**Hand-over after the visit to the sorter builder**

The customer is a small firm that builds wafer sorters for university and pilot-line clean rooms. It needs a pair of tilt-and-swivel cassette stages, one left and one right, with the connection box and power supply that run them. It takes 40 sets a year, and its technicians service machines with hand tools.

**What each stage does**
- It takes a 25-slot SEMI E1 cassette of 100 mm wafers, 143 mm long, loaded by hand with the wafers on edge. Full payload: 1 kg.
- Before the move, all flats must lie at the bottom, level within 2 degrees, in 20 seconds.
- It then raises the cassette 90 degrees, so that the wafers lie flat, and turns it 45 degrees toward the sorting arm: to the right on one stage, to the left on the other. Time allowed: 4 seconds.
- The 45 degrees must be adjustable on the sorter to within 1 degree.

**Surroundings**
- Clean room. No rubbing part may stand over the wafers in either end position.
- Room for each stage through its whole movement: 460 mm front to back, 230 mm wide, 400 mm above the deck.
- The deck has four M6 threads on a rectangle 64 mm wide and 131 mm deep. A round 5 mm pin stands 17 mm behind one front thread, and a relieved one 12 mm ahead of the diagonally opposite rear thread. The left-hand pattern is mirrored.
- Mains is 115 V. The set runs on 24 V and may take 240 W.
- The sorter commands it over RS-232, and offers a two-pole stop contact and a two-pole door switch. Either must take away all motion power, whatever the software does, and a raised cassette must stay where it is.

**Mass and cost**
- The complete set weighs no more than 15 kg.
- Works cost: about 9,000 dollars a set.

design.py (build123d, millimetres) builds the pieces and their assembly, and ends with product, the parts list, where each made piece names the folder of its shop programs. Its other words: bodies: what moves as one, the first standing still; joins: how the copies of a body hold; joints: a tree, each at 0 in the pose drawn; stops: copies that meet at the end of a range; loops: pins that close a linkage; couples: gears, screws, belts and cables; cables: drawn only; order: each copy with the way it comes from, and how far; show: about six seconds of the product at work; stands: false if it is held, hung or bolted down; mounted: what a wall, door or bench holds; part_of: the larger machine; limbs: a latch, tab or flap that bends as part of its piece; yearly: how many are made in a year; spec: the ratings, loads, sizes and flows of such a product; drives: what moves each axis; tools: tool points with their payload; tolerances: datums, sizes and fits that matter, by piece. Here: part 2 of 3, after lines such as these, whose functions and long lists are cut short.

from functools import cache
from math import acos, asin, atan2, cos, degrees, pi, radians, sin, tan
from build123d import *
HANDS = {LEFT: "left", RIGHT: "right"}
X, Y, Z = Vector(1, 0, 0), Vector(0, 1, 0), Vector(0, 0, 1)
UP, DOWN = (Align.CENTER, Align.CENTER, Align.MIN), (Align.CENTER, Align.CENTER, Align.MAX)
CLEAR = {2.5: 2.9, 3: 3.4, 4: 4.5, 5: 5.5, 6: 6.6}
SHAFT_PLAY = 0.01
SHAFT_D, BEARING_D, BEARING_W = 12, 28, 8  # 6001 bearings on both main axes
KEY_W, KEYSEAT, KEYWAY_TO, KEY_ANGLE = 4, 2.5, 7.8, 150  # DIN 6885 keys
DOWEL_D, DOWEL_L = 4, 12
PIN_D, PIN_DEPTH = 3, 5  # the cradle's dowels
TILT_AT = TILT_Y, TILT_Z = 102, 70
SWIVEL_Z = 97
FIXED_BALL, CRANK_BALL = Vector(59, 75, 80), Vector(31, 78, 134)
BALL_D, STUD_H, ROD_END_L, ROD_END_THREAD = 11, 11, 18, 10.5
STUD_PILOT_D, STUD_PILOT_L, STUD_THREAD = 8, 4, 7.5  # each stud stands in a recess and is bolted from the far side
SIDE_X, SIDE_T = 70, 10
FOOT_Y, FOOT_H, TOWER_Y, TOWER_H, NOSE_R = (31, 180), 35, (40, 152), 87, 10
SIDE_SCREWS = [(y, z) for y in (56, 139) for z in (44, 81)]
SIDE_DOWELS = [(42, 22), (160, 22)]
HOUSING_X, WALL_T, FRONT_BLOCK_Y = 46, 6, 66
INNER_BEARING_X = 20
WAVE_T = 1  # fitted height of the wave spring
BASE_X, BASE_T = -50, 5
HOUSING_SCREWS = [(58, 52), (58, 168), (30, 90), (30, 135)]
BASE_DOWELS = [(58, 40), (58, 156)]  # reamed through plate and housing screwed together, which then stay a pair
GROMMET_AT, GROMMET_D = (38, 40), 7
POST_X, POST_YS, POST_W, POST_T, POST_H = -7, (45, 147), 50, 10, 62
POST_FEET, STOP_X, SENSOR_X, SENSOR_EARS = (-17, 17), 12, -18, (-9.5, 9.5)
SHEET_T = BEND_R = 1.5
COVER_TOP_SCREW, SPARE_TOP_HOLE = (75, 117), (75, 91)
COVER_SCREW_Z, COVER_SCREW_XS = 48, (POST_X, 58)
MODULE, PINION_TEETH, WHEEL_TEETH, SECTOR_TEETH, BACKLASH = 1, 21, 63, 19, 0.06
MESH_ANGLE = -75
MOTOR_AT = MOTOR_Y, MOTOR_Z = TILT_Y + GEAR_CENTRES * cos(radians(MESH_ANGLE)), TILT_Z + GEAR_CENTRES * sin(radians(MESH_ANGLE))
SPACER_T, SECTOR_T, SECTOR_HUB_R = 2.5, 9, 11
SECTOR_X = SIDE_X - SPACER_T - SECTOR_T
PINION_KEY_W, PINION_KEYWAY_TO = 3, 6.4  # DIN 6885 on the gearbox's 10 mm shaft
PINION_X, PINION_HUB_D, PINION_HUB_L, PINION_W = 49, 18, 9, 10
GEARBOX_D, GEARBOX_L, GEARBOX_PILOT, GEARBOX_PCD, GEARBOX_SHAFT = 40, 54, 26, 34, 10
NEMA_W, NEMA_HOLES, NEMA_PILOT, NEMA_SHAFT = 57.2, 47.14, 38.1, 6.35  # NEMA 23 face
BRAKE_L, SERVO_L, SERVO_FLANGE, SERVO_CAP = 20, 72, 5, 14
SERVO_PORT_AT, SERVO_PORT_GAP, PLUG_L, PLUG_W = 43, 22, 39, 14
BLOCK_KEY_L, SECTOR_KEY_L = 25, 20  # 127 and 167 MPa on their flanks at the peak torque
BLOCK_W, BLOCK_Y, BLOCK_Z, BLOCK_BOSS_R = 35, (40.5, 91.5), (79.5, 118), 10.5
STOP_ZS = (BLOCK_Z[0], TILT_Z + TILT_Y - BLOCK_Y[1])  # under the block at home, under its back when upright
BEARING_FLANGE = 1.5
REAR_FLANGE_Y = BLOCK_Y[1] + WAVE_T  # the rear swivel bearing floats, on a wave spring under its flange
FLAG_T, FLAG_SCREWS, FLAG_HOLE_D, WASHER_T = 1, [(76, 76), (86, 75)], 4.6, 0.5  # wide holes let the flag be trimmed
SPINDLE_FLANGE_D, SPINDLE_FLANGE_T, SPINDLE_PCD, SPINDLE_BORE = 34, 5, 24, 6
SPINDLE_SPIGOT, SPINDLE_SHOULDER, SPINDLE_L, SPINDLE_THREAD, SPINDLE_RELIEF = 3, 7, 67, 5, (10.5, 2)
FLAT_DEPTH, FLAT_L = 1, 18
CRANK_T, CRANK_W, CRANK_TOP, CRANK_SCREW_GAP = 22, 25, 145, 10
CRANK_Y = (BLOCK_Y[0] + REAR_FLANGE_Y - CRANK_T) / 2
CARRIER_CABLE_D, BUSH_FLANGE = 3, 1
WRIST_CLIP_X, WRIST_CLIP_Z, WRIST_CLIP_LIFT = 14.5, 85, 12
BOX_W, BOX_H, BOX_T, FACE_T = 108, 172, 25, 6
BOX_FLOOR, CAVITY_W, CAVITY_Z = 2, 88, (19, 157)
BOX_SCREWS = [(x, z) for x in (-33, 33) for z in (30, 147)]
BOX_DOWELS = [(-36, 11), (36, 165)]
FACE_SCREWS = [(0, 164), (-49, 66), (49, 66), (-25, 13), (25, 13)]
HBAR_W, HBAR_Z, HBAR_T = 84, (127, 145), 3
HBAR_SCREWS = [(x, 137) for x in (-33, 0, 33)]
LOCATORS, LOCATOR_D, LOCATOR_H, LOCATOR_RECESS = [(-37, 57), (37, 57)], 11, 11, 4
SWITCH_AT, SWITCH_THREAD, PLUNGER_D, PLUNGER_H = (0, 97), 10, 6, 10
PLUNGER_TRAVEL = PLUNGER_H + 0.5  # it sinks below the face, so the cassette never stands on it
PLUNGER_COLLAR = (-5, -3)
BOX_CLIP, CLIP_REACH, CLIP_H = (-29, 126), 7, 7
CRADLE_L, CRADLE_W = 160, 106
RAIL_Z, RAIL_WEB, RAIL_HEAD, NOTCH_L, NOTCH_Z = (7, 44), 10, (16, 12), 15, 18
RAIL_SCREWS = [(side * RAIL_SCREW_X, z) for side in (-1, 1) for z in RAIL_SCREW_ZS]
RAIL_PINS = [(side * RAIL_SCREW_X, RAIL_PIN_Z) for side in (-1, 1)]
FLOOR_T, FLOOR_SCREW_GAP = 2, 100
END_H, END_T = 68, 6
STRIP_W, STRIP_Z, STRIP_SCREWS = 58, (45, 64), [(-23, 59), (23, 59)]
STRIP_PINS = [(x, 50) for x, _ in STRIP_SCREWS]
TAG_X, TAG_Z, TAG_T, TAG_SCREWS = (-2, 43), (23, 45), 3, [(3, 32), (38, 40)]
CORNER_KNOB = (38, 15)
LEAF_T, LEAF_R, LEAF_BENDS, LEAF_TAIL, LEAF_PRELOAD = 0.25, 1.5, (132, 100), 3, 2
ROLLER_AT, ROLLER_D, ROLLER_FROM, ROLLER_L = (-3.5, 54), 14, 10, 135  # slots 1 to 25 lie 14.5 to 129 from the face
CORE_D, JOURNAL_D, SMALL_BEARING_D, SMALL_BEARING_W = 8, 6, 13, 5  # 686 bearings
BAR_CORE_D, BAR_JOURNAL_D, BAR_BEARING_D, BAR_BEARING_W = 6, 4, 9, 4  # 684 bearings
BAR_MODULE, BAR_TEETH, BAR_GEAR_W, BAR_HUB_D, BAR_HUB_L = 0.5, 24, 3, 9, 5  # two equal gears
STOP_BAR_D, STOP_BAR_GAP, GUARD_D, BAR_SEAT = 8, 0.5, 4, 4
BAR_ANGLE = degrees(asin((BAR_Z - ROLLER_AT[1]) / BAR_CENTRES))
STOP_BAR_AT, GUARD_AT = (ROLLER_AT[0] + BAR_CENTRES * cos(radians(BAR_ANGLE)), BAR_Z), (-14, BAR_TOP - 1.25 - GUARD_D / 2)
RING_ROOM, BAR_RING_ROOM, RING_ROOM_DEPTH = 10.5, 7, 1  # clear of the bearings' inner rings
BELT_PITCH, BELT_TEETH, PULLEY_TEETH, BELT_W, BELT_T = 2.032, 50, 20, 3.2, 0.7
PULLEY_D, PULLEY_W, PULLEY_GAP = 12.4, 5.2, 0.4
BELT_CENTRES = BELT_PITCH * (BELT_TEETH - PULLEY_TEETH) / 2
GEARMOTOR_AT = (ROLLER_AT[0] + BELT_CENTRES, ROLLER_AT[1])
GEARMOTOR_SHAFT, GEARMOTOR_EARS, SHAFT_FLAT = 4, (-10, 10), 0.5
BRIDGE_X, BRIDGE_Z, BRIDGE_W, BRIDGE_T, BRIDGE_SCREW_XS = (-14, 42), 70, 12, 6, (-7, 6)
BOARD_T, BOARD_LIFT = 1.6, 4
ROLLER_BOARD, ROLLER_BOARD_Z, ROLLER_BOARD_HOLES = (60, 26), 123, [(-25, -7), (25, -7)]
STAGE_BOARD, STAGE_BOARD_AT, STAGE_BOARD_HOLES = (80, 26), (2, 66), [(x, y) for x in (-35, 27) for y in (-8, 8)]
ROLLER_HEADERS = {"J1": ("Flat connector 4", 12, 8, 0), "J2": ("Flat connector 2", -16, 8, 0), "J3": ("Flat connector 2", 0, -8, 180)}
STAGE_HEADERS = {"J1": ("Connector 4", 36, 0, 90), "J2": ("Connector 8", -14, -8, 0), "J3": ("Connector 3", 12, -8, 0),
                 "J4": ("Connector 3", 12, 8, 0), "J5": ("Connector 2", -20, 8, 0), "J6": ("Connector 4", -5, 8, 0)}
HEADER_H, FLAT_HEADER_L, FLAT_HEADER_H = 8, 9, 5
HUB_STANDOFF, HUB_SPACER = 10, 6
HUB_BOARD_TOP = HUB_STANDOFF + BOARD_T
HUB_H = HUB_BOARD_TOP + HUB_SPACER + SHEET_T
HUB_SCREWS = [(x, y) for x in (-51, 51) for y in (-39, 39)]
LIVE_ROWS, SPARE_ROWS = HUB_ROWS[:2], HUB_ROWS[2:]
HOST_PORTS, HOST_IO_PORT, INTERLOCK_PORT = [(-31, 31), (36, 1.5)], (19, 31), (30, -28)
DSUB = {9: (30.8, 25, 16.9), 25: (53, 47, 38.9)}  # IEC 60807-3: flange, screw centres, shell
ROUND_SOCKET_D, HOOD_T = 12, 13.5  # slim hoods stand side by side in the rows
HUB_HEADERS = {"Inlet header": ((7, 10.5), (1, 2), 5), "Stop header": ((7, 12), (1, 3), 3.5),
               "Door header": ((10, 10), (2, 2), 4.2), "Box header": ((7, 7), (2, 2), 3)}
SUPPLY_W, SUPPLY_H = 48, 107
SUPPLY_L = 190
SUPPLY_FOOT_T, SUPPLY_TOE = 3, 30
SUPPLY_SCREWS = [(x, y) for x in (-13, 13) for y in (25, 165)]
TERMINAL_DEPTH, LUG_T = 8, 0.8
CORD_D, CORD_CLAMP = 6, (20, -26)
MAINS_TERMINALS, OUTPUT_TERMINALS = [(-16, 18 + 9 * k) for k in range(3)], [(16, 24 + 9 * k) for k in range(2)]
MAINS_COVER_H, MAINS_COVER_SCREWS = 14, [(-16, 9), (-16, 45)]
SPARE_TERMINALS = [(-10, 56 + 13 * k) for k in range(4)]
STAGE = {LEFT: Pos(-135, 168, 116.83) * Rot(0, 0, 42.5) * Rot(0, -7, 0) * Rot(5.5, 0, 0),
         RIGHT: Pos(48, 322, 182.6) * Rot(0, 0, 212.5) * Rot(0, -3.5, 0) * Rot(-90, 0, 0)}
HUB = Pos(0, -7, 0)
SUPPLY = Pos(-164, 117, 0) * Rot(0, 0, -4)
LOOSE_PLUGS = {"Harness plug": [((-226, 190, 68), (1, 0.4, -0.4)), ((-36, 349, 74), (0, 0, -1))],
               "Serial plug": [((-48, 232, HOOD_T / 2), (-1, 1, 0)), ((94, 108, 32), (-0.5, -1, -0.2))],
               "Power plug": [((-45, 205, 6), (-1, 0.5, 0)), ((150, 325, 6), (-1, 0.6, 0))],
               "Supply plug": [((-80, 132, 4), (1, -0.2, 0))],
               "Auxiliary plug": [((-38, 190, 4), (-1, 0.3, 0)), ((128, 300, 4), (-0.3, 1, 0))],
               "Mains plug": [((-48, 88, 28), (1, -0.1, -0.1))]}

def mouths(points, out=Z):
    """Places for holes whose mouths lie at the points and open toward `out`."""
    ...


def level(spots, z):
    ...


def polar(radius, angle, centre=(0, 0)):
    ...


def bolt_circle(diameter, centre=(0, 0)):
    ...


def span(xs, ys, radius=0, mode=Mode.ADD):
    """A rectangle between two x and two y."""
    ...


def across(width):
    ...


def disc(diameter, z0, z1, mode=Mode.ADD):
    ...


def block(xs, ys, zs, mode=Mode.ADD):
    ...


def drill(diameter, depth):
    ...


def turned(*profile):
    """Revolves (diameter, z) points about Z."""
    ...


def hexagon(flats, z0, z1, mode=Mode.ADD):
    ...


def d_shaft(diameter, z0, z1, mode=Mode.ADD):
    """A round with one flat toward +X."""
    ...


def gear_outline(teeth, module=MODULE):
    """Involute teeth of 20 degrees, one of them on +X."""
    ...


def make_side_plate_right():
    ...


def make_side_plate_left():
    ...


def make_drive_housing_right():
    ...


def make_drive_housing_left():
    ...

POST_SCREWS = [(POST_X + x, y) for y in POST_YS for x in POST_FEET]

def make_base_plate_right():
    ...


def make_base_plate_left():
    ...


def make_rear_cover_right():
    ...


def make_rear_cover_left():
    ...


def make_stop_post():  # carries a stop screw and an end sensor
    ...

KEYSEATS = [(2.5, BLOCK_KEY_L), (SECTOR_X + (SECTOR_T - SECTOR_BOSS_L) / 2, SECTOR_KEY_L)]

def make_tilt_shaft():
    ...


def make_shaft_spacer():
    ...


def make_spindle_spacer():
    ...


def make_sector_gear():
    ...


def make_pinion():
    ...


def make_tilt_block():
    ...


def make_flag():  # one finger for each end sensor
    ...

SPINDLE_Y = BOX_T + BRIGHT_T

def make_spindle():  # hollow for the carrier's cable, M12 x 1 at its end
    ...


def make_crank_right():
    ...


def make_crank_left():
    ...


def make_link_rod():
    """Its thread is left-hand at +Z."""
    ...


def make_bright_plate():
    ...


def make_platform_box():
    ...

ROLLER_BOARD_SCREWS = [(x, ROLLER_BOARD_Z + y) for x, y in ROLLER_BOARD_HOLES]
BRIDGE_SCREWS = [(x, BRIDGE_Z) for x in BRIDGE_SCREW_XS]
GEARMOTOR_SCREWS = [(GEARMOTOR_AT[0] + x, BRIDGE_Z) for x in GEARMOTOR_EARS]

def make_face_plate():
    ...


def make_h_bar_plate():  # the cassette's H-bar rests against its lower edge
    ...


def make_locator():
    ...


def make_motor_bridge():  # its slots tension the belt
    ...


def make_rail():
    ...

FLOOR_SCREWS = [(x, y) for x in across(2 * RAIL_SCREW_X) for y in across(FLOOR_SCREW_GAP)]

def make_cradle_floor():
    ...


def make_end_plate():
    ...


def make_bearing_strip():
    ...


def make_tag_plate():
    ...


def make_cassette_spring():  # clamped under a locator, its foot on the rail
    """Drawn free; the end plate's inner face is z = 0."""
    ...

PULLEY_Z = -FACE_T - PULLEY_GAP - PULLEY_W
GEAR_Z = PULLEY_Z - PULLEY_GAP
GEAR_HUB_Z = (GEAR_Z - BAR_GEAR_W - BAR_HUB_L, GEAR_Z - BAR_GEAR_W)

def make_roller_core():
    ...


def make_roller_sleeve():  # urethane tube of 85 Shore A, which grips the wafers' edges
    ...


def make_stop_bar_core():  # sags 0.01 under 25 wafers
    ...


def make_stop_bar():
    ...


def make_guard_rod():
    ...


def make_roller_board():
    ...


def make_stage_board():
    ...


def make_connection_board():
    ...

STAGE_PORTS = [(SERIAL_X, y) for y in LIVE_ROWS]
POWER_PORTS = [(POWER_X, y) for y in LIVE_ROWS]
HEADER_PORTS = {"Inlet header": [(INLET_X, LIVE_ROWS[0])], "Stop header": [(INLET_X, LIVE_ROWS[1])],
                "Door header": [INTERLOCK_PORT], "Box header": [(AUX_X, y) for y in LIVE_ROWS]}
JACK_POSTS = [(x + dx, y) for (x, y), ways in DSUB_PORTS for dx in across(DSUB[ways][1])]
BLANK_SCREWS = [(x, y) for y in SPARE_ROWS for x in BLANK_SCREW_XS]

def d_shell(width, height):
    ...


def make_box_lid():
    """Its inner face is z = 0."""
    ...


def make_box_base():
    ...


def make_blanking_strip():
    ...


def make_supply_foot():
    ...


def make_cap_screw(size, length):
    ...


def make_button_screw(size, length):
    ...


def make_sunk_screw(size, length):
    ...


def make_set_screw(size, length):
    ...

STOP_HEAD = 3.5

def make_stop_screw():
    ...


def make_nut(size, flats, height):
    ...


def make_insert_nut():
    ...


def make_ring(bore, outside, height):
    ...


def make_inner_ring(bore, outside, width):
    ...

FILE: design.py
def make_outer_ring(bore, outside, width, flange=0):
    with BuildPart() as ring:
        turned((bore, 0), (outside - 0.6, 0), (outside, 0.3), (outside, width - 0.3), (outside - 0.6, width), (bore, width))
        if flange:
            turned((bore, 0), (flange, 0), (flange, BEARING_FLANGE), (bore, BEARING_FLANGE))
    return ring.part


def make_dowel(diameter=DOWEL_D, length=DOWEL_L):
    with BuildPart() as dowel:
        disc(diameter, 0, length)
        chamfer(dowel.edges().filter_by(GeomType.CIRCLE), diameter / 10)
    return dowel.part


def make_key(length):
    with BuildPart() as key:
        with BuildSketch(Plane.YZ.offset(SHAFT_D / 2 - KEYSEAT)):
            SlotOverall(length, KEY_W, rotation=90)
        extrude(amount=KEY_W)
    return key.part


def make_locknut():
    with BuildPart() as nut:
        turned((SHAFT_D, 0), (17, 0), (22, 1.2), (22, 4), (SHAFT_D, 4))
        with PolarLocations(11, 4):
            Box(4, 3, 10, mode=Mode.SUBTRACT)
    return nut.part


# ---------------------------------------------------------------- bought units

NEMA_SCREWS = [(x, y) for x in across(NEMA_HOLES) for y in across(NEMA_HOLES)]
PLUG_SCREW_GAP = 33.3  # D-sub shell A
PLUG_SCREWS = [(-NEMA_W / 2 - SERVO_CAP, y, z - SERVO_PORT_AT) for y in across(SERVO_PORT_GAP) for z in across(PLUG_SCREW_GAP)]


def nema_square(z0, z1):
    with BuildSketch(Plane.XY.offset(z0)) as square:
        RectangleRounded(NEMA_W, NEMA_W, 4)
    extrude(square.sketch, z1 - z0)


def make_gearbox_case():
    with BuildPart() as case:
        disc(GEARBOX_D, -GEARBOX_L, 0)
        disc(GEARBOX_PILOT - 0.03, 0, 2)
        nema_square(-GEARBOX_L, 10 - GEARBOX_L)
        disc(NEMA_PILOT + 0.05, -GEARBOX_L, 2 - GEARBOX_L, Mode.SUBTRACT)
        disc(15.1, -GEARBOX_L, 2, Mode.SUBTRACT)
        disc(32.2, -40.1, -11.9, Mode.SUBTRACT)
        with mouths(level(bolt_circle(GEARBOX_PCD), 0)):
            drill(4, 8)
        with mouths(level(NEMA_SCREWS, -GEARBOX_L), -Z):
            drill(4, 10)
    return case.part


def make_gearbox_output():  # with its key
    with BuildPart() as output:
        disc(32, -26, -12)
        disc(15, -12, PINION_X - HOUSING_X)
        disc(GEARBOX_SHAFT - SHAFT_PLAY, 0, 21)
        block((0.2 - PINION_KEYWAY_TO, 0), across(PINION_KEY_W), (4, 20))
    return output.part


def make_gearbox_input():
    with BuildPart() as sun:
        disc(15, 3 - GEARBOX_L, -40)
        disc(32, -40, -26.5)
        d_shaft(NEMA_SHAFT, -GEARBOX_L, 15 - GEARBOX_L, Mode.SUBTRACT)
    return sun.part


def make_brake_body():
    with BuildPart() as body:
        nema_square(-BRAKE_L, 0)
        disc(NEMA_PILOT, 0, 1.6)
        disc(NEMA_PILOT + 0.05, -BRAKE_L, 2 - BRAKE_L, Mode.SUBTRACT)
        disc(13, -BRAKE_L, 2, Mode.SUBTRACT)
        disc(43, -8.2, -4.8, Mode.SUBTRACT)
        with mouths(level(NEMA_SCREWS, 0)):
            drill(5, BRAKE_L)
    return body.part


def make_brake_rotor():
    with BuildPart() as rotor:
        disc(12, 3 - BRAKE_L, 3)
        disc(42, -8, -5)
        d_shaft(NEMA_SHAFT, 3, 14)
        d_shaft(NEMA_SHAFT, -BRAKE_L, 1, Mode.SUBTRACT)
    return rotor.part


def make_servo_case():
    with BuildPart() as case:
        nema_square(-SERVO_L, 0)
        with Locations(*[(x * 1.1, y * 1.1, -SERVO_FLANGE) for x, y in NEMA_SCREWS]):
            Box(14, 14, SERVO_L, align=DOWN, mode=Mode.SUBTRACT)
        block((-NEMA_W / 2 - SERVO_CAP, 0), across(37), (-SERVO_L, -16))  # amplifier and controller
        disc(NEMA_PILOT, 0, 1.6)
        disc(8.1, -60, 2, Mode.SUBTRACT)
        disc(26.6, -48.1, -9.9, Mode.SUBTRACT)
        with mouths(level(NEMA_SCREWS, 0)):
            drill(5, SERVO_FLANGE)
        with mouths(PLUG_SCREWS, -X):
            drill(3, 8)
        for y in across(SERVO_PORT_GAP):
            block((-NEMA_W / 2 - SERVO_CAP, 6 - NEMA_W / 2 - SERVO_CAP), (y - 4, y + 4), (-SERVO_PORT_AT - 12.5, 12.5 - SERVO_PORT_AT), Mode.SUBTRACT)
    return case.part


def make_servo_rotor():
    with BuildPart() as rotor:
        disc(8, -59, 2)
        disc(26, -48, -10)
        d_shaft(NEMA_SHAFT, 2, 20.6)
    return rotor.part


def make_servo_plug():  # angled D-sub hood
    with BuildPart() as plug:
        block((-PLUG_W, 0), across(PLUG_W), across(PLUG_L))
        chamfer(plug.edges().filter_by(Axis.Z).group_by(Axis.X)[0], 2)
        block((0, 5.8), across(7.9), across(24.9))
        with mouths([(0, 0, z) for z in across(PLUG_SCREW_GAP)], X):
            drill(CLEAR[3], PLUG_W)
    return plug.part


STUD_FOOT = -STUD_H - STUD_PILOT_L


def make_ball_stud():
    """The ball's centre is the origin; the tapped pilot points to -Z."""
    with BuildPart() as stud:
        Sphere(BALL_D / 2)
        disc(BALL_D, 4, BALL_D, Mode.SUBTRACT)
        turned((0, 3 - STUD_H), (8, 3 - STUD_H), (5.5, -4.75), (5.5, 0), (0, 0))
        hexagon(11, -STUD_H, 3 - STUD_H)
        disc(STUD_PILOT_D - 0.05, STUD_FOOT, -STUD_H)
        with mouths([(0, 0, STUD_FOOT)], -Z):
            drill(5, STUD_THREAD)
    return stud.part


def make_rod_end():
    with BuildPart() as end:
        disc(16, -2.5, 2.5)
        fillet(end.edges().filter_by(GeomType.CIRCLE), 1.5)
        with Locations(Plane.YZ):
            disc(8, 6.5, ROD_END_L)
            disc(5, ROD_END_L - ROD_END_THREAD, ROD_END_L, Mode.SUBTRACT)
        Sphere(BALL_D / 2 + 0.03, mode=Mode.SUBTRACT)
    return end.part


SENSOR_FOOT = 3


def make_end_sensor():
    with BuildPart() as sensor:
        block(across(25), across(6.4), (0, SENSOR_FOOT))
        block(across(13), across(6.4), (0, 11))
        block(across(3.2), across(6.4), (SENSOR_FOOT, 11), Mode.SUBTRACT)
        with mouths([(x, 0, SENSOR_FOOT) for x in SENSOR_EARS]):
            drill(3.3, SENSOR_FOOT)
    return sensor.part


def make_gearmotor_case():
    ears = BRIDGE_Z - ROLLER_AT[1]
    with BuildPart() as case:
        block(across(12), (-7, 41), (-10, 0))
        fillet(case.edges().filter_by(Axis.Y).group_by(Axis.Z)[0], 2)
        block(across(27), (ears - 3.5, ears + 3.5), (-2, 0))
        with mouths([(x, ears, 0) for x in GEARMOTOR_EARS]):
            drill(CLEAR[2.5], 2)
        disc(GEARMOTOR_SHAFT + 0.06, -9, 0, Mode.SUBTRACT)
        disc(9.2, -7.1, -2.9, Mode.SUBTRACT)
    return case.part


def make_gearmotor_shaft():
    with BuildPart() as shaft:
        disc(GEARMOTOR_SHAFT, -8.5, PULLEY_GAP)
        disc(9, -7, -3)
        d_shaft(GEARMOTOR_SHAFT, 0, PULLEY_GAP + PULLEY_W)
    return shaft.part


def make_pulley(bore):  # drawn to its tooth tips
    with BuildPart() as pulley:
        turned((0, 0), (15.5, 0), (15.5, 0.7), (PULLEY_D, 0.7), (PULLEY_D, PULLEY_W - 0.7), (15.5, PULLEY_W - 0.7), (15.5, PULLEY_W), (0, PULLEY_W))
        disc(bore + SHAFT_PLAY, 0, PULLEY_W, Mode.SUBTRACT)
        with mouths([(PULLEY_D / 2, 0, PULLEY_W / 2)], X):
            drill(3, PULLEY_D / 2)
    return pulley.part


def make_roller_gear():
    with BuildPart() as gear:
        extrude(Pos(0, 0, GEAR_HUB_Z[1]) * gear_outline(BAR_TEETH, BAR_MODULE), BAR_GEAR_W, dir=Z)
        disc(BAR_HUB_D, *GEAR_HUB_Z)
        disc(BAR_JOURNAL_D + SHAFT_PLAY, GEAR_HUB_Z[0], GEAR_Z, Mode.SUBTRACT)
        with mouths([(BAR_HUB_D / 2, 0, sum(GEAR_HUB_Z) / 2)], X):
            drill(3, BAR_HUB_D / 2)
    return gear.part


def make_belt():  # drawn without its teeth
    with BuildPart() as belt:
        with BuildSketch():
            SlotCenterToCenter(BELT_CENTRES, PULLEY_D + 2 * BELT_T)
            SlotCenterToCenter(BELT_CENTRES, PULLEY_D + 0.04, mode=Mode.SUBTRACT)
        extrude(amount=BELT_W / 2, both=True)
    return belt.part


def make_switch_body():
    floor = PLUNGER_COLLAR[0] - PLUNGER_TRAVEL
    with BuildPart() as body:
        disc(SWITCH_THREAD, -FACE_T, 0)
        hexagon(12, floor - 1, -FACE_T)
        disc(PLUNGER_D + 0.1, floor, 0, Mode.SUBTRACT)
        disc(7.6, floor, PLUNGER_COLLAR[1], Mode.SUBTRACT)
    return body.part


def make_switch_plunger():
    with BuildPart() as plunger:
        disc(7.5, *PLUNGER_COLLAR)
        disc(PLUNGER_D, PLUNGER_COLLAR[1], PLUNGER_H)
        fillet(plunger.edges().sort_by(Axis.Z)[-1], 2.5)
    return plunger.part


KNOB_THREAD = END_T - RING_ROOM_DEPTH  # plugs the hole through which the stop bar's bearing is pushed out


def make_thumb_screw(length):
    with BuildPart() as knob:
        turned((0, -length), (4, -length), (4, 0), (12, 0), (12, 7), (10, 8), (0, 8))
    return knob.part


def make_rest_button():
    with BuildPart() as button:
        disc(5, 0, 2)
        fillet(button.edges().sort_by(Axis.Z)[-1], 1.2)
    return button.part


def make_label(width, height):
    with BuildPart() as label:
        with BuildSketch():
            RectangleRounded(width, height, 1)
        extrude(amount=0.2)
    return label.part


def make_cable_clip(cable_d):
    """Its screw is on the origin; the cable runs along Y."""
    loop_r = cable_d / 2 + 1
    with BuildPart() as clip:
        with BuildSketch(Plane.XZ):
            span((-CLIP_REACH, 4), (0, 2))
            span((-CLIP_REACH - loop_r, loop_r - CLIP_REACH), (0, CLIP_H))
            with Locations((-CLIP_REACH, CLIP_H)):
                Circle(loop_r)
                Circle(cable_d / 2 - 0.15, mode=Mode.SUBTRACT)
        extrude(amount=3.5, both=True)
        with mouths([(0, 0, 2)]):
            drill(CLEAR[3], 2)
    return clip.part


def make_cable_bush():
    with BuildPart() as bush:
        turned((4, -4), (SPINDLE_BORE, -4), (SPINDLE_BORE, 0), (8.5, 0), (8.5, BUSH_FLANGE), (4, BUSH_FLANGE))
        fillet(bush.edges().group_by(Axis.Z)[-1].sort_by(SortBy.RADIUS)[0], 1.5)
    return bush.part


def make_connector(ways, flat=False):  # keyed header with its plug in, 2 mm pitch
    length, (depth, height) = 2 * ways + 1.9, (FLAT_HEADER_L, FLAT_HEADER_H) if flat else (4.5, HEADER_H)
    with BuildPart() as connector:
        block(across(length), across(depth), (0, height))
        block(across(length - 4), (depth / 2 - 1, depth / 2), (height - 1.5, height), Mode.SUBTRACT)
    return connector.part


def make_dsub_socket(ways):
    flange, centres, shell = DSUB[ways]
    with BuildPart() as socket:
        with BuildSketch():
            RectangleRounded(flange, 12.5, 1)
        extrude(amount=HUB_SPACER)
        extrude(d_shell(shell + 0.8, 8.3), HUB_SPACER + 6)
        with mouths([(x, 0, HUB_SPACER) for x in across(centres)]):
            drill(3, 5)
        rows = ((ways // 2 + 1, 1.42), (ways // 2, -1.42))
        with mouths([(2.77 * (k - (count - 1) / 2), y, HUB_SPACER + 6) for count, y in rows for k in range(count)]):
            drill(1.1, 4)
    return socket.part


def make_jack_post():
    with BuildPart() as post:
        hexagon(4.8, 0, 4.8)
        disc(3, -5.5, 0)
        disc(2.5, 1, 4.8, Mode.SUBTRACT)
    return post.part


def make_power_socket():
    with BuildPart() as socket:
        turned((0, 0), (ROUND_SOCKET_D, 0), (ROUND_SOCKET_D, 12), (10.5, 13.5), (9.5, 13.5), (9.5, 5), (0, 5))
    return socket.part


def header_pins(piece):
    _, (columns, rows), pitch = HUB_HEADERS[piece]
    return [((column - (columns - 1) / 2) * pitch, (row - (rows - 1) / 2) * pitch) for row in range(rows) for column in range(columns)]


def make_hub_header(piece):
    width, length = HUB_HEADERS[piece][0]
    with BuildPart() as header:
        block(across(width), across(length), (0, 12))
        block(across(width - 1.4), across(length - 1.4), (7, 12), Mode.SUBTRACT)
        block(across(1.5), (0, length / 2), (7, 12), Mode.SUBTRACT)
        with Locations(*header_pins(piece)):
            disc(1, 7, 11)
    return header.part


TERMINALS = MAINS_TERMINALS + OUTPUT_TERMINALS + SPARE_TERMINALS


def make_supply_case():
    with BuildPart() as case:
        block((-SUPPLY_W / 2, SUPPLY_W / 2 - 1), (0, SUPPLY_L), (0, SUPPLY_H))
        for strip in (MAINS_TERMINALS, OUTPUT_TERMINALS, SPARE_TERMINALS):
            (x, low), (_, high), step = strip[0], strip[-1], strip[1][1] - strip[0][1]
            block((x - 6, x + 6), (-TERMINAL_DEPTH, 0), (low - step / 2, high + step / 2))
            with Locations(*[(x, -TERMINAL_DEPTH / 2 - 2, low + step * (k - 0.5)) for k in range(len(strip) + 1)]):
                Box(12, TERMINAL_DEPTH + 4, 1)
        with mouths([(x, -TERMINAL_DEPTH, z) for x, z in TERMINALS], -Y):
            drill(4, 7)
        with Locations(*[Plane.XZ * Pos(*spot) for spot in MAINS_COVER_SCREWS]):
            disc(6, 0, MAINS_COVER_H)
            disc(3, MAINS_COVER_H - 7, MAINS_COVER_H, Mode.SUBTRACT)
        with Locations(Plane.XZ * Pos(10, 74)):
            with GridLocations(5, 6, 4, 9):
                drill(3, 2)
        with mouths(level(SUPPLY_SCREWS, 0), -Z):
            drill(3, 7)
    return case.part


def make_supply_cover():
    with BuildPart() as cover:
        block((SUPPLY_W / 2 - 1, SUPPLY_W / 2), (0, SUPPLY_L), (0, SUPPLY_H))
        with mouths([(SUPPLY_W / 2, y, 20) for y in (65, 160)], X):
            drill(5, 1)
    return cover.part


def make_mains_cover():  # keeps fingers off the live terminals
    (x, low), (_, high) = MAINS_COVER_SCREWS
    with BuildPart() as cover:
        block((x - 7.5, x + 9), (low - 3, high + 3), (MAINS_COVER_H, MAINS_COVER_H + 1))
        block((x - 7.5, x - 6.5), (low - 3, high + 3), (0.5, MAINS_COVER_H))
        with mouths(level(MAINS_COVER_SCREWS, MAINS_COVER_H + 1)):
            drill(CLEAR[3], 1)
    return cover.part


LUG_L = 17


def make_crimp_lug():
    with BuildPart() as lug:
        disc(7.5, 0, LUG_T)
        block((0, 8), across(4), (0, LUG_T))
        with Locations(Plane.YZ * Pos(0, 2)):
            disc(6, 7, LUG_L)
        disc(4.3, 0, LUG_T, Mode.SUBTRACT)
    return lug.part


def make_grommet():
    with BuildPart() as grommet:
        turned((4.1, -1.2), (9, -1.2), (9, 0), (GROMMET_D, 0), (GROMMET_D, BASE_T), (9, BASE_T), (9, BASE_T + 1.2), (4.1, BASE_T + 1.2))
    return grommet.part


HARNESS_L = 27


def make_harness_plug():  # the pigtail's plug, latched in the auxiliary cable's socket
    with BuildPart() as plug:
        block((0, 17), across(13), across(11))
        block((17, HARNESS_L), across(11), across(9))
        block((8, 24), across(3), (5.5, 7))
    return plug.part


def make_serial_plug():
    flange, centres, shell = DSUB[9]
    with BuildPart() as plug:
        with BuildSketch() as hood:
            Polygon((0, -7), (18, -flange / 2), (32, -flange / 2), (32, flange / 2), (18, flange / 2), (0, 7), align=None)
            fillet(hood.vertices(), 2)
        extrude(amount=HOOD_T / 2, both=True)
        extrude(Plane.YZ.offset(32) * d_shell(shell + 1.6, 9), 6)
        with Locations(*[Plane.YZ * Pos(y, 0) for y in across(centres)]):
            disc(2.8, 32, 37)
    return plug.part


def make_power_plug():
    with BuildPart() as plug:
        with Locations(Plane.YZ):
            disc(8, 0, 8)
            disc(12, 8, 28)
            disc(6.4, 28, 38)
    return plug.part


def make_hub_plug(header):
    width, length = HUB_HEADERS[header][0]
    with BuildPart() as plug:
        block((0, 10), across(length + 1), across(width + 1))
        block((10, 15), across(length - 1.6), across(width - 1.6))
        block((10, 15), (0, length / 2), across(1.3))
        with mouths([(15, y, x) for x, y in header_pins(header)], X):
            drill(1.1, 5)
    return plug.part


def make_mains_plug():
    with BuildPart() as plug:
        block((0, 26), across(22), across(18))
        fillet(plug.edges().filter_by(Axis.X), 5)
        for y in across(12.7):
            block((26, 42), (y - 0.75, y + 0.75), (0, 6.4))
        with Locations(Plane.YZ * Pos(0, -6)):
            disc(4.8, 26, 45)
    return plug.part

# ---------------------------------------------------------------- places

def stage_places(hand):
    """For each piece of one stage: its body, and the places of its copies in stage axes."""
    side = HANDS[hand]

    def handed(v):
        return Vector(hand * Vector(v).X, Vector(v).Y, Vector(v).Z)

    def at(point, out=Z, x_dir=None):
        return Location(Plane(origin=handed(point), z_dir=handed(out), x_dir=x_dir and handed(x_dir)))

    def plate(x0, thickness):
        """A piece drawn in (Y, Z) that is the same for both hands."""
        return Location(Plane.YZ) * Pos(0, 0, hand * (x0 + thickness / 2) - thickness / 2)

    def on_axis(spot, x, turn=0, out=X):
        return at((x, *spot), out, (0, *polar(1, turn)))

    def front(spots, z=0, turn=0):
        """On the carrier, which is the same for both hands; z runs from the platform's face along the cradle."""
        return [Location(Plane.XZ) * Pos(*spot, z) * Rot(0, 0, turn) for spot in spots]

    def back(spots, z):
        return [place * Rot(0, 180, 0) for place in front(spots, z)]

    def on_flat(frame, shaft, z=PULLEY_Z + PULLEY_W / 2):
        return [frame * Pos(shaft / 2 - SHAFT_FLAT + 3, 0, z) * Rot(0, 90, 0)]

    def headers(board, table):
        return [(name, board * Pos(x, y, BOARD_T) * Rot(0, 0, turn)) for name, x, y, turn in table.values()]

    datum, swivel = [(0, 0)], [(0, SWIVEL_Z)]
    sector_turn = KEY_ANGLE - 180
    pinion_turn = MESH_ANGLE + 180 + 180 / PINION_TEETH - (sector_turn - MESH_ANGLE) * WHEEL_TEETH / PINION_TEETH
    pinion = on_axis(MOTOR_AT, PINION_X, pinion_turn)
    gearbox = on_axis(MOTOR_AT, HOUSING_X)
    brake = gearbox * Pos(0, 0, -GEARBOX_L)
    servo = brake * Pos(0, 0, -BRAKE_L)
    along = (CRANK_BALL - FIXED_BALL).normalized()
    eye_axis = (X - along * along.X).normalized()
    stage_board = at((*STAGE_BOARD_AT, BOARD_LIFT), Z, X)
    roller_board = back([(0, ROLLER_BOARD_Z)], -FACE_T - BOARD_LIFT)[0]
    post_clip = at((POST_X, POST_YS[0] + POST_T / 2, COVER_SCREW_Z), Y, X)
    clip_post = at((-WRIST_CLIP_X, BLOCK_Y[1], WRIST_CLIP_Z), Y, -Z)
    roller, bar = front([ROLLER_AT], 0, BAR_ANGLE + 180)[0], front([STOP_BAR_AT], 0, BAR_ANGLE - 90 - 180 / BAR_TEETH)[0]
    locators = front(LOCATORS) + back(LOCATORS[:1], CRADLE_L) + back(LOCATORS[1:], CRADLE_L - LEAF_T)
    end_face = CRADLE_L + END_T
    strip_z = CRADLE_L - SMALL_BEARING_W
    tilt_bearings = [on_axis(TILT_AT, x) for x in (INNER_BEARING_X, SIDE_X)]
    swivel_bearings = back(swivel, BEARING_FLANGE - BLOCK_Y[0]) + front(swivel, -BEARING_FLANGE - REAR_FLANGE_Y)
    roller_bearings = front([ROLLER_AT], -SMALL_BEARING_W) + front([ROLLER_AT], strip_z)
    bar_bearings = front([STOP_BAR_AT], -BAR_BEARING_W) + front([STOP_BAR_AT], CRADLE_L - BAR_BEARING_W)
    bodies = {
        "bracket": {
            f"Base plate {side}": [Pos(0, 0, -BASE_T)],
            f"Drive housing {side}": [Location(Plane.YZ)],
            f"Side plate {side}": [Location(Plane.YZ.offset(hand * SIDE_X))],
            f"Rear cover {side}": [Pos(0, 0, 0)],
            "Housing screw": [at(point, -Z) for point in level(HOUSING_SCREWS, -BASE_T)],
            "Post screw": [at(point, -Z) for point in level(POST_SCREWS, -BASE_T)],
            "Side screw": [on_axis(spot, SIDE_X + SIDE_T - 4) for spot in SIDE_SCREWS],
            "Dowel": [on_axis(spot, SIDE_X - DOWEL_L / 2) for spot in SIDE_DOWELS],
            "Base dowel": [at(point) for point in level(BASE_DOWELS, -BASE_T)],
            "Cover screw": [at((x, TOWER_Y[1] + SHEET_T, COVER_SCREW_Z), Y) for x in COVER_SCREW_XS] + [at((*COVER_TOP_SCREW, TOWER_H + SHEET_T))],
            "Stop post": [Pos(hand * POST_X, y, 0) * Rot(0, 0, 90 - 90 * hand) * Location(Plane.XZ) for y in POST_YS],
            "Stop screw": [at((STOP_X, y, z - STOP_HEAD), Z, X) for y, z in zip(POST_YS, STOP_ZS)],
            "Stop nut": [at((STOP_X, y, POST_H), Z, X) for y in POST_YS],
            "End sensor": [at((SENSOR_X, y, POST_H), Z, X) for y in POST_YS],
            "Sensor screw": [at((SENSOR_X + x, y, POST_H + SENSOR_FOOT)) for y in POST_YS for x in SENSOR_EARS],
            "Tilt bearing outer": tilt_bearings,
            "Wave spring": [on_axis(TILT_AT, SIDE_X + BEARING_W)],
            "Gearbox case": [gearbox],
            "Gearbox screw": [gearbox * Pos(*spot, WALL_T) for spot in bolt_circle(GEARBOX_PCD)],
            "Brake body": [brake],
            "Servo case": [servo],
            "Servo screw": [servo * Pos(*spot, -SERVO_FLANGE) * Rot(180, 0, 0) for spot in NEMA_SCREWS],
            "Servo plug": [servo * Pos(-NEMA_W / 2 - SERVO_CAP, y, -SERVO_PORT_AT) for y in across(SERVO_PORT_GAP)],
            "Plug screw": [servo * Pos(x - PLUG_W, y, z) * Rot(0, -90, 0) for x, y, z in PLUG_SCREWS],
            "Bracket ball stud": [at(FIXED_BALL, -X, Y)],
            "Stud screw": [on_axis((FIXED_BALL.Y, FIXED_BALL.Z), SIDE_X + SIDE_T)],
            "Stage board": [stage_board],
            "Stage board spacer": [stage_board * Pos(*spot, -BOARD_LIFT) for spot in STAGE_BOARD_HOLES],
            "Stage board screw": [stage_board * Pos(*spot, BOARD_T) for spot in STAGE_BOARD_HOLES],
            "Cable clip": [post_clip],
            "Clip screw": [post_clip * Pos(0, 0, 2)],
            "Grommet": [at((*GROMMET_AT, -BASE_T))],
        },
        "rotor": {"Servo rotor": [servo], "Brake rotor": [brake], "Gearbox input": [gearbox]},
        "pinion": {
            "Gearbox output": [on_axis(MOTOR_AT, HOUSING_X, pinion_turn)],
            "Pinion": [pinion],
            "Pinion set screw": [pinion * Pos((GEARBOX_SHAFT - SHAFT_PLAY) / 2 + 4, 0, PINION_HUB_L / 2) * Rot(0, 90, 0)],
        },
        "wrist": {
            "Tilt shaft": [on_axis(TILT_AT, 0, KEY_ANGLE)],
            "Block key": [on_axis(TILT_AT, KEYSEATS[0][0], KEY_ANGLE)],
            "Sector key": [on_axis(TILT_AT, KEYSEATS[1][0], KEY_ANGLE)],
            "Sector gear": [on_axis(TILT_AT, SECTOR_X, sector_turn)],
            "Shaft spacer": [on_axis(TILT_AT, x - SPACER_T) for x in (INNER_BEARING_X, SIDE_X)],
            "Tilt bearing inner": tilt_bearings,
            "Tilt block": [Location(Plane.YZ)],
            "Shaft washer": [on_axis(TILT_AT, -BLOCK_W / 2, out=-X)],
            "Shaft screw": [on_axis(TILT_AT, -BLOCK_W / 2 - 1.5, out=-X)],
            "Flag": [plate(-BLOCK_W / 2 - FLAG_T, FLAG_T)],
            "Flag washer": [on_axis(spot, -BLOCK_W / 2 - FLAG_T, out=-X) for spot in FLAG_SCREWS],
            "Flag screw": [on_axis(spot, -BLOCK_W / 2 - FLAG_T - WASHER_T, out=-X) for spot in FLAG_SCREWS],
            "Swivel bearing outer": swivel_bearings,
            "Swivel wave spring": back(swivel, -BLOCK_Y[1]),
            "Clip spacer": [clip_post],
            "Cable clip": [clip_post * Pos(0, 0, WRIST_CLIP_LIFT)],
            "Wrist clip screw": [clip_post * Pos(0, 0, WRIST_CLIP_LIFT + 2)],
        },
        "link": {
            "Link rod": [at((FIXED_BALL + CRANK_BALL) / 2, along, eye_axis)],
            "Rod end": [at(FIXED_BALL, eye_axis, along)],
            "Link nut": [at(FIXED_BALL + along * ROD_END_L, along, eye_axis)],
            "Left-hand rod end": [at(CRANK_BALL, along.cross(eye_axis), -along)],
            "Left-hand link nut": [at(CRANK_BALL - along * ROD_END_L, -along, eye_axis)],
        },
        "carrier": {
            "Spindle": front(swivel, -SPINDLE_Y, 90 - 90 * hand),
            "Cable bush": front(swivel, SPINDLE_SPIGOT - SPINDLE_Y) + back(swivel, -SPINDLE_Y - SPINDLE_L),
            "Swivel bearing inner": swivel_bearings,
            "Spindle spacer": front(swivel, -CRANK_Y) + back(swivel, -CRANK_Y - CRANK_T),
            "Locknut": back(swivel, -REAR_FLANGE_Y - BEARING_FLANGE),
            f"Crank {side}": front(swivel, -CRANK_Y),
            "Crank set screw": [at((SHAFT_D / 2 - FLAT_DEPTH + 6, CRANK_Y + CRANK_T / 2 + y, SWIVEL_Z), X) for y in across(CRANK_SCREW_GAP)],
            "Crank ball stud": [at(CRANK_BALL, Y)],
            "Crank stud screw": [at((CRANK_BALL.X, CRANK_Y, CRANK_BALL.Z), -Y)],
            "Bright plate": front(datum, -SPINDLE_Y),
            "Spindle screw": front(bolt_circle(SPINDLE_PCD, swivel[0]), -BOX_T),
            "Box dowel": front(BOX_DOWELS, -BOX_T - DOWEL_L / 2),
            "Platform box": front(datum, -BOX_T),
            "Box screw": front(BOX_SCREWS, BOX_FLOOR - BOX_T),
            "Cable clip": front([BOX_CLIP], BOX_FLOOR - BOX_T),
            "Clip screw": front([BOX_CLIP], BOX_FLOOR - BOX_T + 2),
            "Face plate": front(datum),
            "Face screw": front(FACE_SCREWS),
            "Face dowel": front(RAIL_PINS, -FACE_T - PIN_DEPTH),
            "H-bar plate": front(datum),
            "H-bar screw": front(HBAR_SCREWS, HBAR_T),
            "Locator": locators,
            "Locator screw": [place * Pos(0, 0, LOCATOR_H - LOCATOR_RECESS) for place in locators],
            "Cassette spring": front(datum, CRADLE_L),
            "Switch body": front([SWITCH_AT]),
            "Rail": [front([(way * CRADLE_W / 2, 0)], CRADLE_L / 2)[0] * Rot(0, -90 * way, 0) for way in (-1, 1)],
            "Rail screw": back(RAIL_SCREWS, -FACE_T) + front(RAIL_SCREWS, end_face),
            "Rest button": [Pos(44, -33, RAIL_Z[1])],
            "Cradle floor": [Pos(0, -CRADLE_L / 2, RAIL_Z[0] - FLOOR_T)],
            "Floor screw": [Pos(x, y - CRADLE_L / 2, RAIL_Z[0] - FLOOR_T) * Rot(180, 0, 0) for x, y in FLOOR_SCREWS],
            "End plate": front(datum, CRADLE_L),
            "End dowel": front(RAIL_PINS + STRIP_PINS, CRADLE_L - PIN_DEPTH),
            "Bearing strip": front(datum, strip_z),
            "Strip screw": back(STRIP_SCREWS, strip_z),
            "Tag plate": front(datum, end_face),
            "Tag screw": front(TAG_SCREWS, end_face + TAG_T),
            "Thumb screw": front([STOP_BAR_AT], end_face),
            "Corner thumb screw": front([CORNER_KNOB], end_face),
            "Guard rod": front([GUARD_AT]),
            "Roller bearing outer": roller_bearings,
            "Bar bearing outer": bar_bearings,
            "Motor bridge": front([(0, BRIDGE_Z)], -FACE_T - BRIDGE_T),
            "Bridge screw": back(BRIDGE_SCREWS, -FACE_T - BRIDGE_T),
            "Gearmotor case": front([GEARMOTOR_AT], -FACE_T - BRIDGE_T),
            "Gearmotor screw": back(GEARMOTOR_SCREWS, -FACE_T - BRIDGE_T - 2),
            "Belt": front([(ROLLER_AT[0] + BELT_CENTRES / 2, ROLLER_AT[1])], PULLEY_Z + PULLEY_W / 2),
            "Roller board": [roller_board],
            "Roller board spacer": back(ROLLER_BOARD_SCREWS, -FACE_T),
            "Roller board screw": front(ROLLER_BOARD_SCREWS),
            "Roller board nut": back(ROLLER_BOARD_SCREWS, -FACE_T - BOARD_LIFT - BOARD_T),
            "Long label": front([(-6, 14)], end_face),
            "Short label": front([(-23, 28.5)], end_face),
            "Type label": front([(20.5, 32)], end_face + TAG_T) + [Pos(0, (BOX_T + FACE_T) / 2 - 1, BOX_H)],
        },
        "roller": {
            "Roller core": [roller],
            "Roller sleeve": [roller * Pos(0, 0, ROLLER_FROM)],
            "Roller bearing inner": roller_bearings,
            "Roller pulley": [roller * Pos(0, 0, PULLEY_Z)],
            "Pulley set screw": on_flat(roller, JOURNAL_D),
            "Roller gear": [roller],
            "Gear set screw": on_flat(roller, BAR_JOURNAL_D, sum(GEAR_HUB_Z) / 2),
        },
        "stop bar": {
            "Stop bar core": [bar],
            "Stop bar": [bar * Pos(0, 0, STOP_BAR_GAP)],
            "Bar bearing inner": bar_bearings,
            "Roller gear": [bar],
            "Gear set screw": on_flat(bar, BAR_JOURNAL_D, sum(GEAR_HUB_Z) / 2),
        },
        "roller drive": {
            "Gearmotor shaft": front([GEARMOTOR_AT], -FACE_T - BRIDGE_T),
            "Motor pulley": front([GEARMOTOR_AT], PULLEY_Z),
            "Pulley set screw": on_flat(front([GEARMOTOR_AT])[0], GEARMOTOR_SHAFT),
        },
        "plunger": {"Switch plunger": front([SWITCH_AT])},
    }
    for body, board, table in (("bracket", stage_board, STAGE_HEADERS), ("carrier", roller_board, ROLLER_HEADERS)):
        for name, place in headers(board, table):
            bodies[body].setdefault(name, []).append(place)
    return bodies


def on_hub(spots, z):
    return [HUB * Pos(*spot, z) for spot in spots]


def on_terminals(spots, lift=0):
    return [SUPPLY * Pos(x, -TERMINAL_DEPTH - lift, SUPPLY_FOOT_T + z) * Location(Plane.XZ) for x, z in spots]


PLACES = {
    "Box base": [HUB],
    "Box standoff": on_hub(HUB_SCREWS, 0),
    "Connection board": on_hub([(0, 0)], HUB_STANDOFF),
    "Lid spacer": on_hub(HUB_SCREWS, HUB_BOARD_TOP),
    "Box lid": on_hub([(0, 0)], HUB_H - SHEET_T),
    "Lid screw": on_hub(HUB_SCREWS, HUB_H),
    "Blanking strip": on_hub([(0, y) for y in SPARE_ROWS], HUB_H - 2 * SHEET_T),
    "Blanking screw": on_hub(BLANK_SCREWS, HUB_H),
    "Blanking nut": on_hub(BLANK_SCREWS, HUB_H - 2 * SHEET_T - 2.4),
    "Stage socket": on_hub(STAGE_PORTS, HUB_BOARD_TOP),
    "Host socket": on_hub(HOST_PORTS, HUB_BOARD_TOP),
    "Host IO socket": on_hub([HOST_IO_PORT], HUB_BOARD_TOP),
    "Jack post": on_hub(JACK_POSTS, HUB_H),
    "Power socket": on_hub(POWER_PORTS, HUB_BOARD_TOP),
    "Power socket sleeve": on_hub(POWER_PORTS, HUB_BOARD_TOP + 5),
    **{piece: on_hub(spots, HUB_BOARD_TOP) for piece, spots in HEADER_PORTS.items()},
    "Supply foot": [SUPPLY],
    "Supply case": [SUPPLY * Pos(0, 0, SUPPLY_FOOT_T)],
    "Supply cover": [SUPPLY * Pos(0, 0, SUPPLY_FOOT_T)],
    "Supply screw": [SUPPLY * Pos(*spot) * Rot(180, 0, 0) for spot in SUPPLY_SCREWS],
    "Cord clamp": [SUPPLY * Pos(*CORD_CLAMP, SUPPLY_FOOT_T) * Rot(0, 0, -90)],
    "Cord clamp screw": [SUPPLY * Pos(*CORD_CLAMP, SUPPLY_FOOT_T + 2)],
    "Mains cover": on_terminals([(0, 0)], -TERMINAL_DEPTH),
    "Mains cover screw": on_terminals(MAINS_COVER_SCREWS, MAINS_COVER_H + 1 - TERMINAL_DEPTH),
    "Crimp lug": on_terminals(MAINS_TERMINALS + OUTPUT_TERMINALS),
    "Terminal screw": on_terminals(MAINS_TERMINALS + OUTPUT_TERMINALS, LUG_T) + on_terminals(SPARE_TERMINALS),
    **{piece: [Location(Plane(origin=spot, x_dir=way, z_dir=Vector(way).cross((Z - Y * 0.001).cross(Vector(way))))) for spot, way in plugs]
       for piece, plugs in LOOSE_PLUGS.items()},
}
NAMES, BODIES = {}, {"bench": []}


def body_of(hand, body):
    return "bench" if body == "bracket" else f"{HANDS[hand]} {body}"


for _hand in HANDS:
    for _body, _pieces in stage_places(_hand).items():
        for _piece, _places in _pieces.items():
            for _place in _places:
                PLACES.setdefault(_piece, []).append(STAGE[_hand] * _place)
                _copy = f"{_piece}-{len(PLACES[_piece])}"
                NAMES.setdefault((_hand, _piece), []).append(_copy)
                BODIES.setdefault(body_of(_hand, _body), []).append(_copy)


def copies(piece, shape):
    return [place * shape for place in PLACES[piece]]


if __name__ == "__main__":
    assembly = Compound(children=[
        *copies("Base plate left", make_base_plate_left()),  # Base plate left
        *copies("Base plate right", make_base_plate_right()),  # Base plate right
        *copies("Drive housing left", make_drive_housing_left()),  # Drive housing left
        *copies("Drive housing right", make_drive_housing_right()),  # Drive housing right
        *copies("Side plate left", make_side_plate_left()),  # Side plate left
        *copies("Side plate right", make_side_plate_right()),  # Side plate right
        *copies("Crank left", make_crank_left()),  # Crank left
        *copies("Crank right", make_crank_right()),  # Crank right
        *copies("Rear cover left", make_rear_cover_left()),  # Rear cover left
        *copies("Rear cover right", make_rear_cover_right()),  # Rear cover right
        *copies("Stop post", make_stop_post()),  # Stop post
        *copies("Tilt block", make_tilt_block()),  # Tilt block
        *copies("Platform box", make_platform_box()),  # Platform box
        *copies("Face plate", make_face_plate()),  # Face plate
        *copies("H-bar plate", make_h_bar_plate()),  # H-bar plate
        *copies("Rail", make_rail()),  # Rail
        *copies("End plate", make_end_plate()),  # End plate
        *copies("Tag plate", make_tag_plate()),  # Tag plate
        *copies("Motor bridge", make_motor_bridge()),  # Motor bridge
        *copies("Cradle floor", make_cradle_floor()),  # Cradle floor
        *copies("Bright plate", make_bright_plate()),  # Bright plate
        *copies("Bearing strip", make_bearing_strip()),  # Bearing strip
        *copies("Shaft spacer", make_shaft_spacer()),  # Shaft spacer
        *copies("Link rod", make_link_rod()),  # Link rod
        *copies("Guard rod", make_guard_rod()),  # Guard rod
        *copies("Tilt shaft", make_tilt_shaft()),  # Tilt shaft
        *copies("Spindle", make_spindle()),  # Spindle
        *copies("Spindle spacer", make_spindle_spacer()),  # Spindle spacer
        *copies("Roller core", make_roller_core()),  # Roller core
        *copies("Flag", make_flag()),  # Flag
        *copies("Sector gear", make_sector_gear()),  # Sector gear
        *copies("Pinion", make_pinion()),  # Pinion
        *copies("Locator", make_locator()),  # Locator
        *copies("Roller sleeve", make_roller_sleeve()),  # Roller sleeve
        *copies("Stop bar", make_stop_bar()),  # Stop bar
        *copies("Stop bar core", make_stop_bar_core()),  # Stop bar core
        *copies("Cassette spring", make_cassette_spring()),  # Cassette spring
        *copies("Roller board", make_roller_board()),  # Roller board
        *copies("Stage board", make_stage_board()),  # Stage board
        *copies("Connection board", make_connection_board()),  # Connection board
        *copies("Box lid", make_box_lid()),  # Box lid
        *copies("Box base", make_box_base()),  # Box base
        *copies("Blanking strip", make_blanking_strip()),  # Blanking strip
        *copies("Supply foot", make_supply_foot()),  # Supply foot
        *copies("Housing screw", make_sunk_screw(4, 12)),  # Housing screw
        *copies("Post screw", make_sunk_screw(4, 12)),  # Post screw
        *copies("Side screw", make_cap_screw(4, 16)),  # Side screw
        *copies("Stud screw", make_sunk_screw(5, 12)),  # Stud screw
        *copies("Crank stud screw", make_sunk_screw(5, 14)),  # Crank stud screw
        *copies("Cover screw", make_button_screw(3, 6)),  # Cover screw
        *copies("Sensor screw", make_cap_screw(3, 8)),  # Sensor screw
        *copies("Gearbox screw", make_cap_screw(4, 12)),  # Gearbox screw
        *copies("Servo screw", make_cap_screw(4, 35)),  # Servo screw
        *copies("Plug screw", make_cap_screw(3, 20)),  # Plug screw
        *copies("Stage board screw", make_button_screw(3, 10)),  # Stage board screw
        *copies("Clip screw", make_button_screw(3, 10)),  # Clip screw
        *copies("Wrist clip screw", make_button_screw(3, 20)),  # Wrist clip screw
        *copies("Pinion set screw", make_set_screw(4, 4)),  # Pinion set screw
        *copies("Shaft screw", make_cap_screw(4, 8)),  # Shaft screw
        *copies("Flag screw", make_button_screw(3, 6)),  # Flag screw
        *copies("Flag washer", make_ring(3.2, 7, WASHER_T)),  # Flag washer
        *copies("Crank set screw", make_set_screw(6, 6)),  # Crank set screw
        *copies("Spindle screw", make_sunk_screw(4, 12)),  # Spindle screw
        *copies("Box screw", make_button_screw(4, 8)),  # Box screw
        *copies("Face screw", make_sunk_screw(3, 12)),  # Face screw
        *copies("H-bar screw", make_sunk_screw(3, 8)),  # H-bar screw
        *copies("Locator screw", make_cap_screw(3, 12)),  # Locator screw
        *copies("Rail screw", make_sunk_screw(4, 16)),  # Rail screw
        *copies("Floor screw", make_button_screw(3, 8)),  # Floor screw
        *copies("Strip screw", make_button_screw(3, 10)),  # Strip screw
        *copies("Tag screw", make_sunk_screw(3, 8)),  # Tag screw
        *copies("Bridge screw", make_cap_screw(3, 10)),  # Bridge screw
        *copies("Gearmotor screw", make_cap_screw(2.5, 6)),  # Gearmotor screw
        *copies("Roller board screw", make_sunk_screw(3, 16)),  # Roller board screw
        *copies("Pulley set screw", make_set_screw(3, 3)),  # Pulley set screw
        *copies("Gear set screw", make_set_screw(3, 3)),  # Gear set screw
        *copies("Cord clamp screw", make_button_screw(3, 5)),  # Cord clamp screw
        *copies("Lid screw", make_button_screw(3, 16)),  # Lid screw
        *copies("Blanking screw", make_button_screw(3, 6)),  # Blanking screw
        *copies("Supply screw", make_sunk_screw(3, 8)),  # Supply screw
        *copies("Terminal screw", make_button_screw(4, 6)),  # Terminal screw
        *copies("Stop screw", make_stop_screw()),  # Stop screw
        *copies("Stop nut", make_nut(5, 8, 4.7)),  # Stop nut
        *copies("Link nut", make_nut(5, 8, 2.5)),  # Link nut
        *copies("Left-hand link nut", make_nut(5, 8, 2.5)),  # Left-hand link nut
        *copies("Roller board nut", make_insert_nut()),  # Roller board nut
        *copies("Blanking nut", make_nut(3, 5.5, 2.4)),  # Blanking nut
        *copies("Dowel", make_dowel()),  # Dowel
        *copies("Base dowel", make_dowel()),  # Base dowel
        *copies("Box dowel", make_dowel()),  # Box dowel
        *copies("Face dowel", make_dowel(PIN_D, 2 * PIN_DEPTH + FACE_T)),  # Face dowel
        *copies("End dowel", make_dowel(PIN_D, 2 * PIN_DEPTH)),  # End dowel
        *copies("Box standoff", make_ring(3, 4.2, HUB_STANDOFF)),  # Box standoff
        *copies("Tilt bearing inner", make_inner_ring(SHAFT_D, 17.1, BEARING_W)),  # Tilt bearing inner
        *copies("Tilt bearing outer", make_outer_ring(17.3, BEARING_D, BEARING_W)),  # Tilt bearing outer
        *copies("Swivel bearing inner", make_inner_ring(SHAFT_D, 17.1, BEARING_W)),  # Swivel bearing inner
        *copies("Swivel bearing outer", make_outer_ring(17.3, BEARING_D, BEARING_W, 30.5)),  # Swivel bearing outer
        *copies("Roller bearing inner", make_inner_ring(JOURNAL_D, 8.2, SMALL_BEARING_W)),  # Roller bearing inner
        *copies("Roller bearing outer", make_outer_ring(8.4, SMALL_BEARING_D, SMALL_BEARING_W)),  # Roller bearing outer
        *copies("Bar bearing inner", make_inner_ring(BAR_JOURNAL_D, 5.6, BAR_BEARING_W)),  # Bar bearing inner
        *copies("Bar bearing outer", make_outer_ring(5.9, BAR_BEARING_D, BAR_BEARING_W)),  # Bar bearing outer
        *copies("Wave spring", make_ring(21, 27.5, WAVE_T)),  # Wave spring
        *copies("Swivel wave spring", make_ring(28.2, 31, WAVE_T)),  # Swivel wave spring
        *copies("Block key", make_key(BLOCK_KEY_L)),  # Block key
        *copies("Sector key", make_key(SECTOR_KEY_L)),  # Sector key
        *copies("Shaft washer", make_ring(4.3, 16, 1.5)),  # Shaft washer
        *copies("Locknut", make_locknut()),  # Locknut
        *copies("Servo case", make_servo_case()),  # Servo case
        *copies("Servo rotor", make_servo_rotor()),  # Servo rotor
        *copies("Servo plug", make_servo_plug()),  # Servo plug
        *copies("Brake body", make_brake_body()),  # Brake body
        *copies("Brake rotor", make_brake_rotor()),  # Brake rotor
        *copies("Gearbox case", make_gearbox_case()),  # Gearbox case
        *copies("Gearbox input", make_gearbox_input()),  # Gearbox input
        *copies("Gearbox output", make_gearbox_output()),  # Gearbox output
        *copies("Bracket ball stud", make_ball_stud()),  # Bracket ball stud
        *copies("Crank ball stud", make_ball_stud()),  # Crank ball stud
        *copies("Rod end", make_rod_end()),  # Rod end
        *copies("Left-hand rod end", make_rod_end()),  # Left-hand rod end
        *copies("End sensor", make_end_sensor()),  # End sensor
        *copies("Gearmotor case", make_gearmotor_case()),  # Gearmotor case
        *copies("Gearmotor shaft", make_gearmotor_shaft()),  # Gearmotor shaft
        *copies("Roller pulley", make_pulley(JOURNAL_D)),  # Roller pulley
        *copies("Motor pulley", make_pulley(GEARMOTOR_SHAFT)),  # Motor pulley
        *copies("Roller gear", make_roller_gear()),  # Roller gear
        *copies("Belt", make_belt()),  # Belt
        *copies("Switch body", make_switch_body()),  # Switch body
        *copies("Switch plunger", make_switch_plunger()),  # Switch plunger
        *copies("Corner thumb screw", make_thumb_screw(END_T)),  # Corner thumb screw
        *copies("Thumb screw", make_thumb_screw(KNOB_THREAD)),  # Thumb screw
        *copies("Rest button", make_rest_button()),  # Rest button
        *copies("Long label", make_label(72, 14)),  # Long label
        *copies("Short label", make_label(38, 13)),  # Short label
        *copies("Type label", make_label(28, 16)),  # Type label
        *copies("Cable clip", make_cable_clip(CARRIER_CABLE_D)),  # Cable clip
        *copies("Clip spacer", make_ring(3.2, 6, WRIST_CLIP_LIFT)),  # Clip spacer
        *copies("Cable bush", make_cable_bush()),  # Cable bush
        *copies("Stage board spacer", make_ring(3.2, 6, BOARD_LIFT)),  # Stage board spacer
        *copies("Roller board spacer", make_ring(3.2, 6, BOARD_LIFT)),  # Roller board spacer
        *copies("Lid spacer", make_ring(3.2, 6, HUB_SPACER)),  # Lid spacer
        *copies("Connector 2", make_connector(2)),  # Connector 2
        *copies("Connector 3", make_connector(3)),  # Connector 3
        *copies("Connector 4", make_connector(4)),  # Connector 4
        *copies("Connector 8", make_connector(8)),  # Connector 8
        *copies("Flat connector 2", make_connector(2, flat=True)),  # Flat connector 2
        *copies("Flat connector 4", make_connector(4, flat=True)),  # Flat connector 4
        *copies("Stage socket", make_dsub_socket(9)),  # Stage socket
        *copies("Host socket", make_dsub_socket(9)),  # Host socket
        *copies("Host IO socket", make_dsub_socket(25)),  # Host IO socket
        *copies("Jack post", make_jack_post()),  # Jack post
        *copies("Power socket", make_power_socket()),  # Power socket
        *copies("Power socket sleeve", make_ring(6.5, 9.5, 12)),  # Power socket sleeve
        *copies("Box header", make_hub_header("Box header")),  # Box header
        *copies("Inlet header", make_hub_header("Inlet header")),  # Inlet header
        *copies("Stop header", make_hub_header("Stop header")),  # Stop header
        *copies("Door header", make_hub_header("Door header")),  # Door header
        *copies("Supply case", make_supply_case()),  # Supply case
        *copies("Supply cover", make_supply_cover()),  # Supply cover
        *copies("Cord clamp", make_cable_clip(CORD_D)),  # Cord clamp
        *copies("Mains cover", make_mains_cover()),  # Mains cover
        *copies("Mains cover screw", make_button_screw(3, 6)),  # Mains cover screw
        *copies("Crimp lug", make_crimp_lug()),  # Crimp lug
        *copies("Grommet", make_grommet()),  # Grommet
        *copies("Harness plug", make_harness_plug()),  # Harness plug
        *copies("Serial plug", make_serial_plug()),  # Serial plug
        *copies("Power plug", make_power_plug()),  # Power plug
        *copies("Supply plug", make_hub_plug("Inlet header")),  # Supply plug
        *copies("Auxiliary plug", make_hub_plug("Box header")),  # Auxiliary plug
        *copies("Mains plug", make_mains_plug()),  # Mains plug
    ])


# ---------------------------------------------------------------- product

ALUMINIUM, SHEET, STAINLESS, ACETAL = "aluminium 6061-T6", "aluminium 5052-H32", "stainless steel 303", "acetal (POM)"
SHAFT_STEEL = "alloy steel 42CrMo4"  # bought quenched and tempered
SPRING_STRIP, URETHANE = "stainless spring steel 301", "TPU"
BLACK, CHARCOAL, BRIGHT, WHITE, BLUE = "#1c1c1f anodised", "#3a3936 anodised", "stainless steel", "white plastic", "#3f6fc4 plastic"
SERVO = "integrated brushless servo motor NEMA 23, 24 V 90 W, 0.22 N m (0.6 peak), with 2000 count encoder, amplifier and RS-232 controller"
BRAKE = "spring-applied brake module NEMA 23, 24 V 5 W, 0.35 N m"
GEARBOX = "planetary gearbox size 40, 25:1, NEMA 23 input, 18 N m"
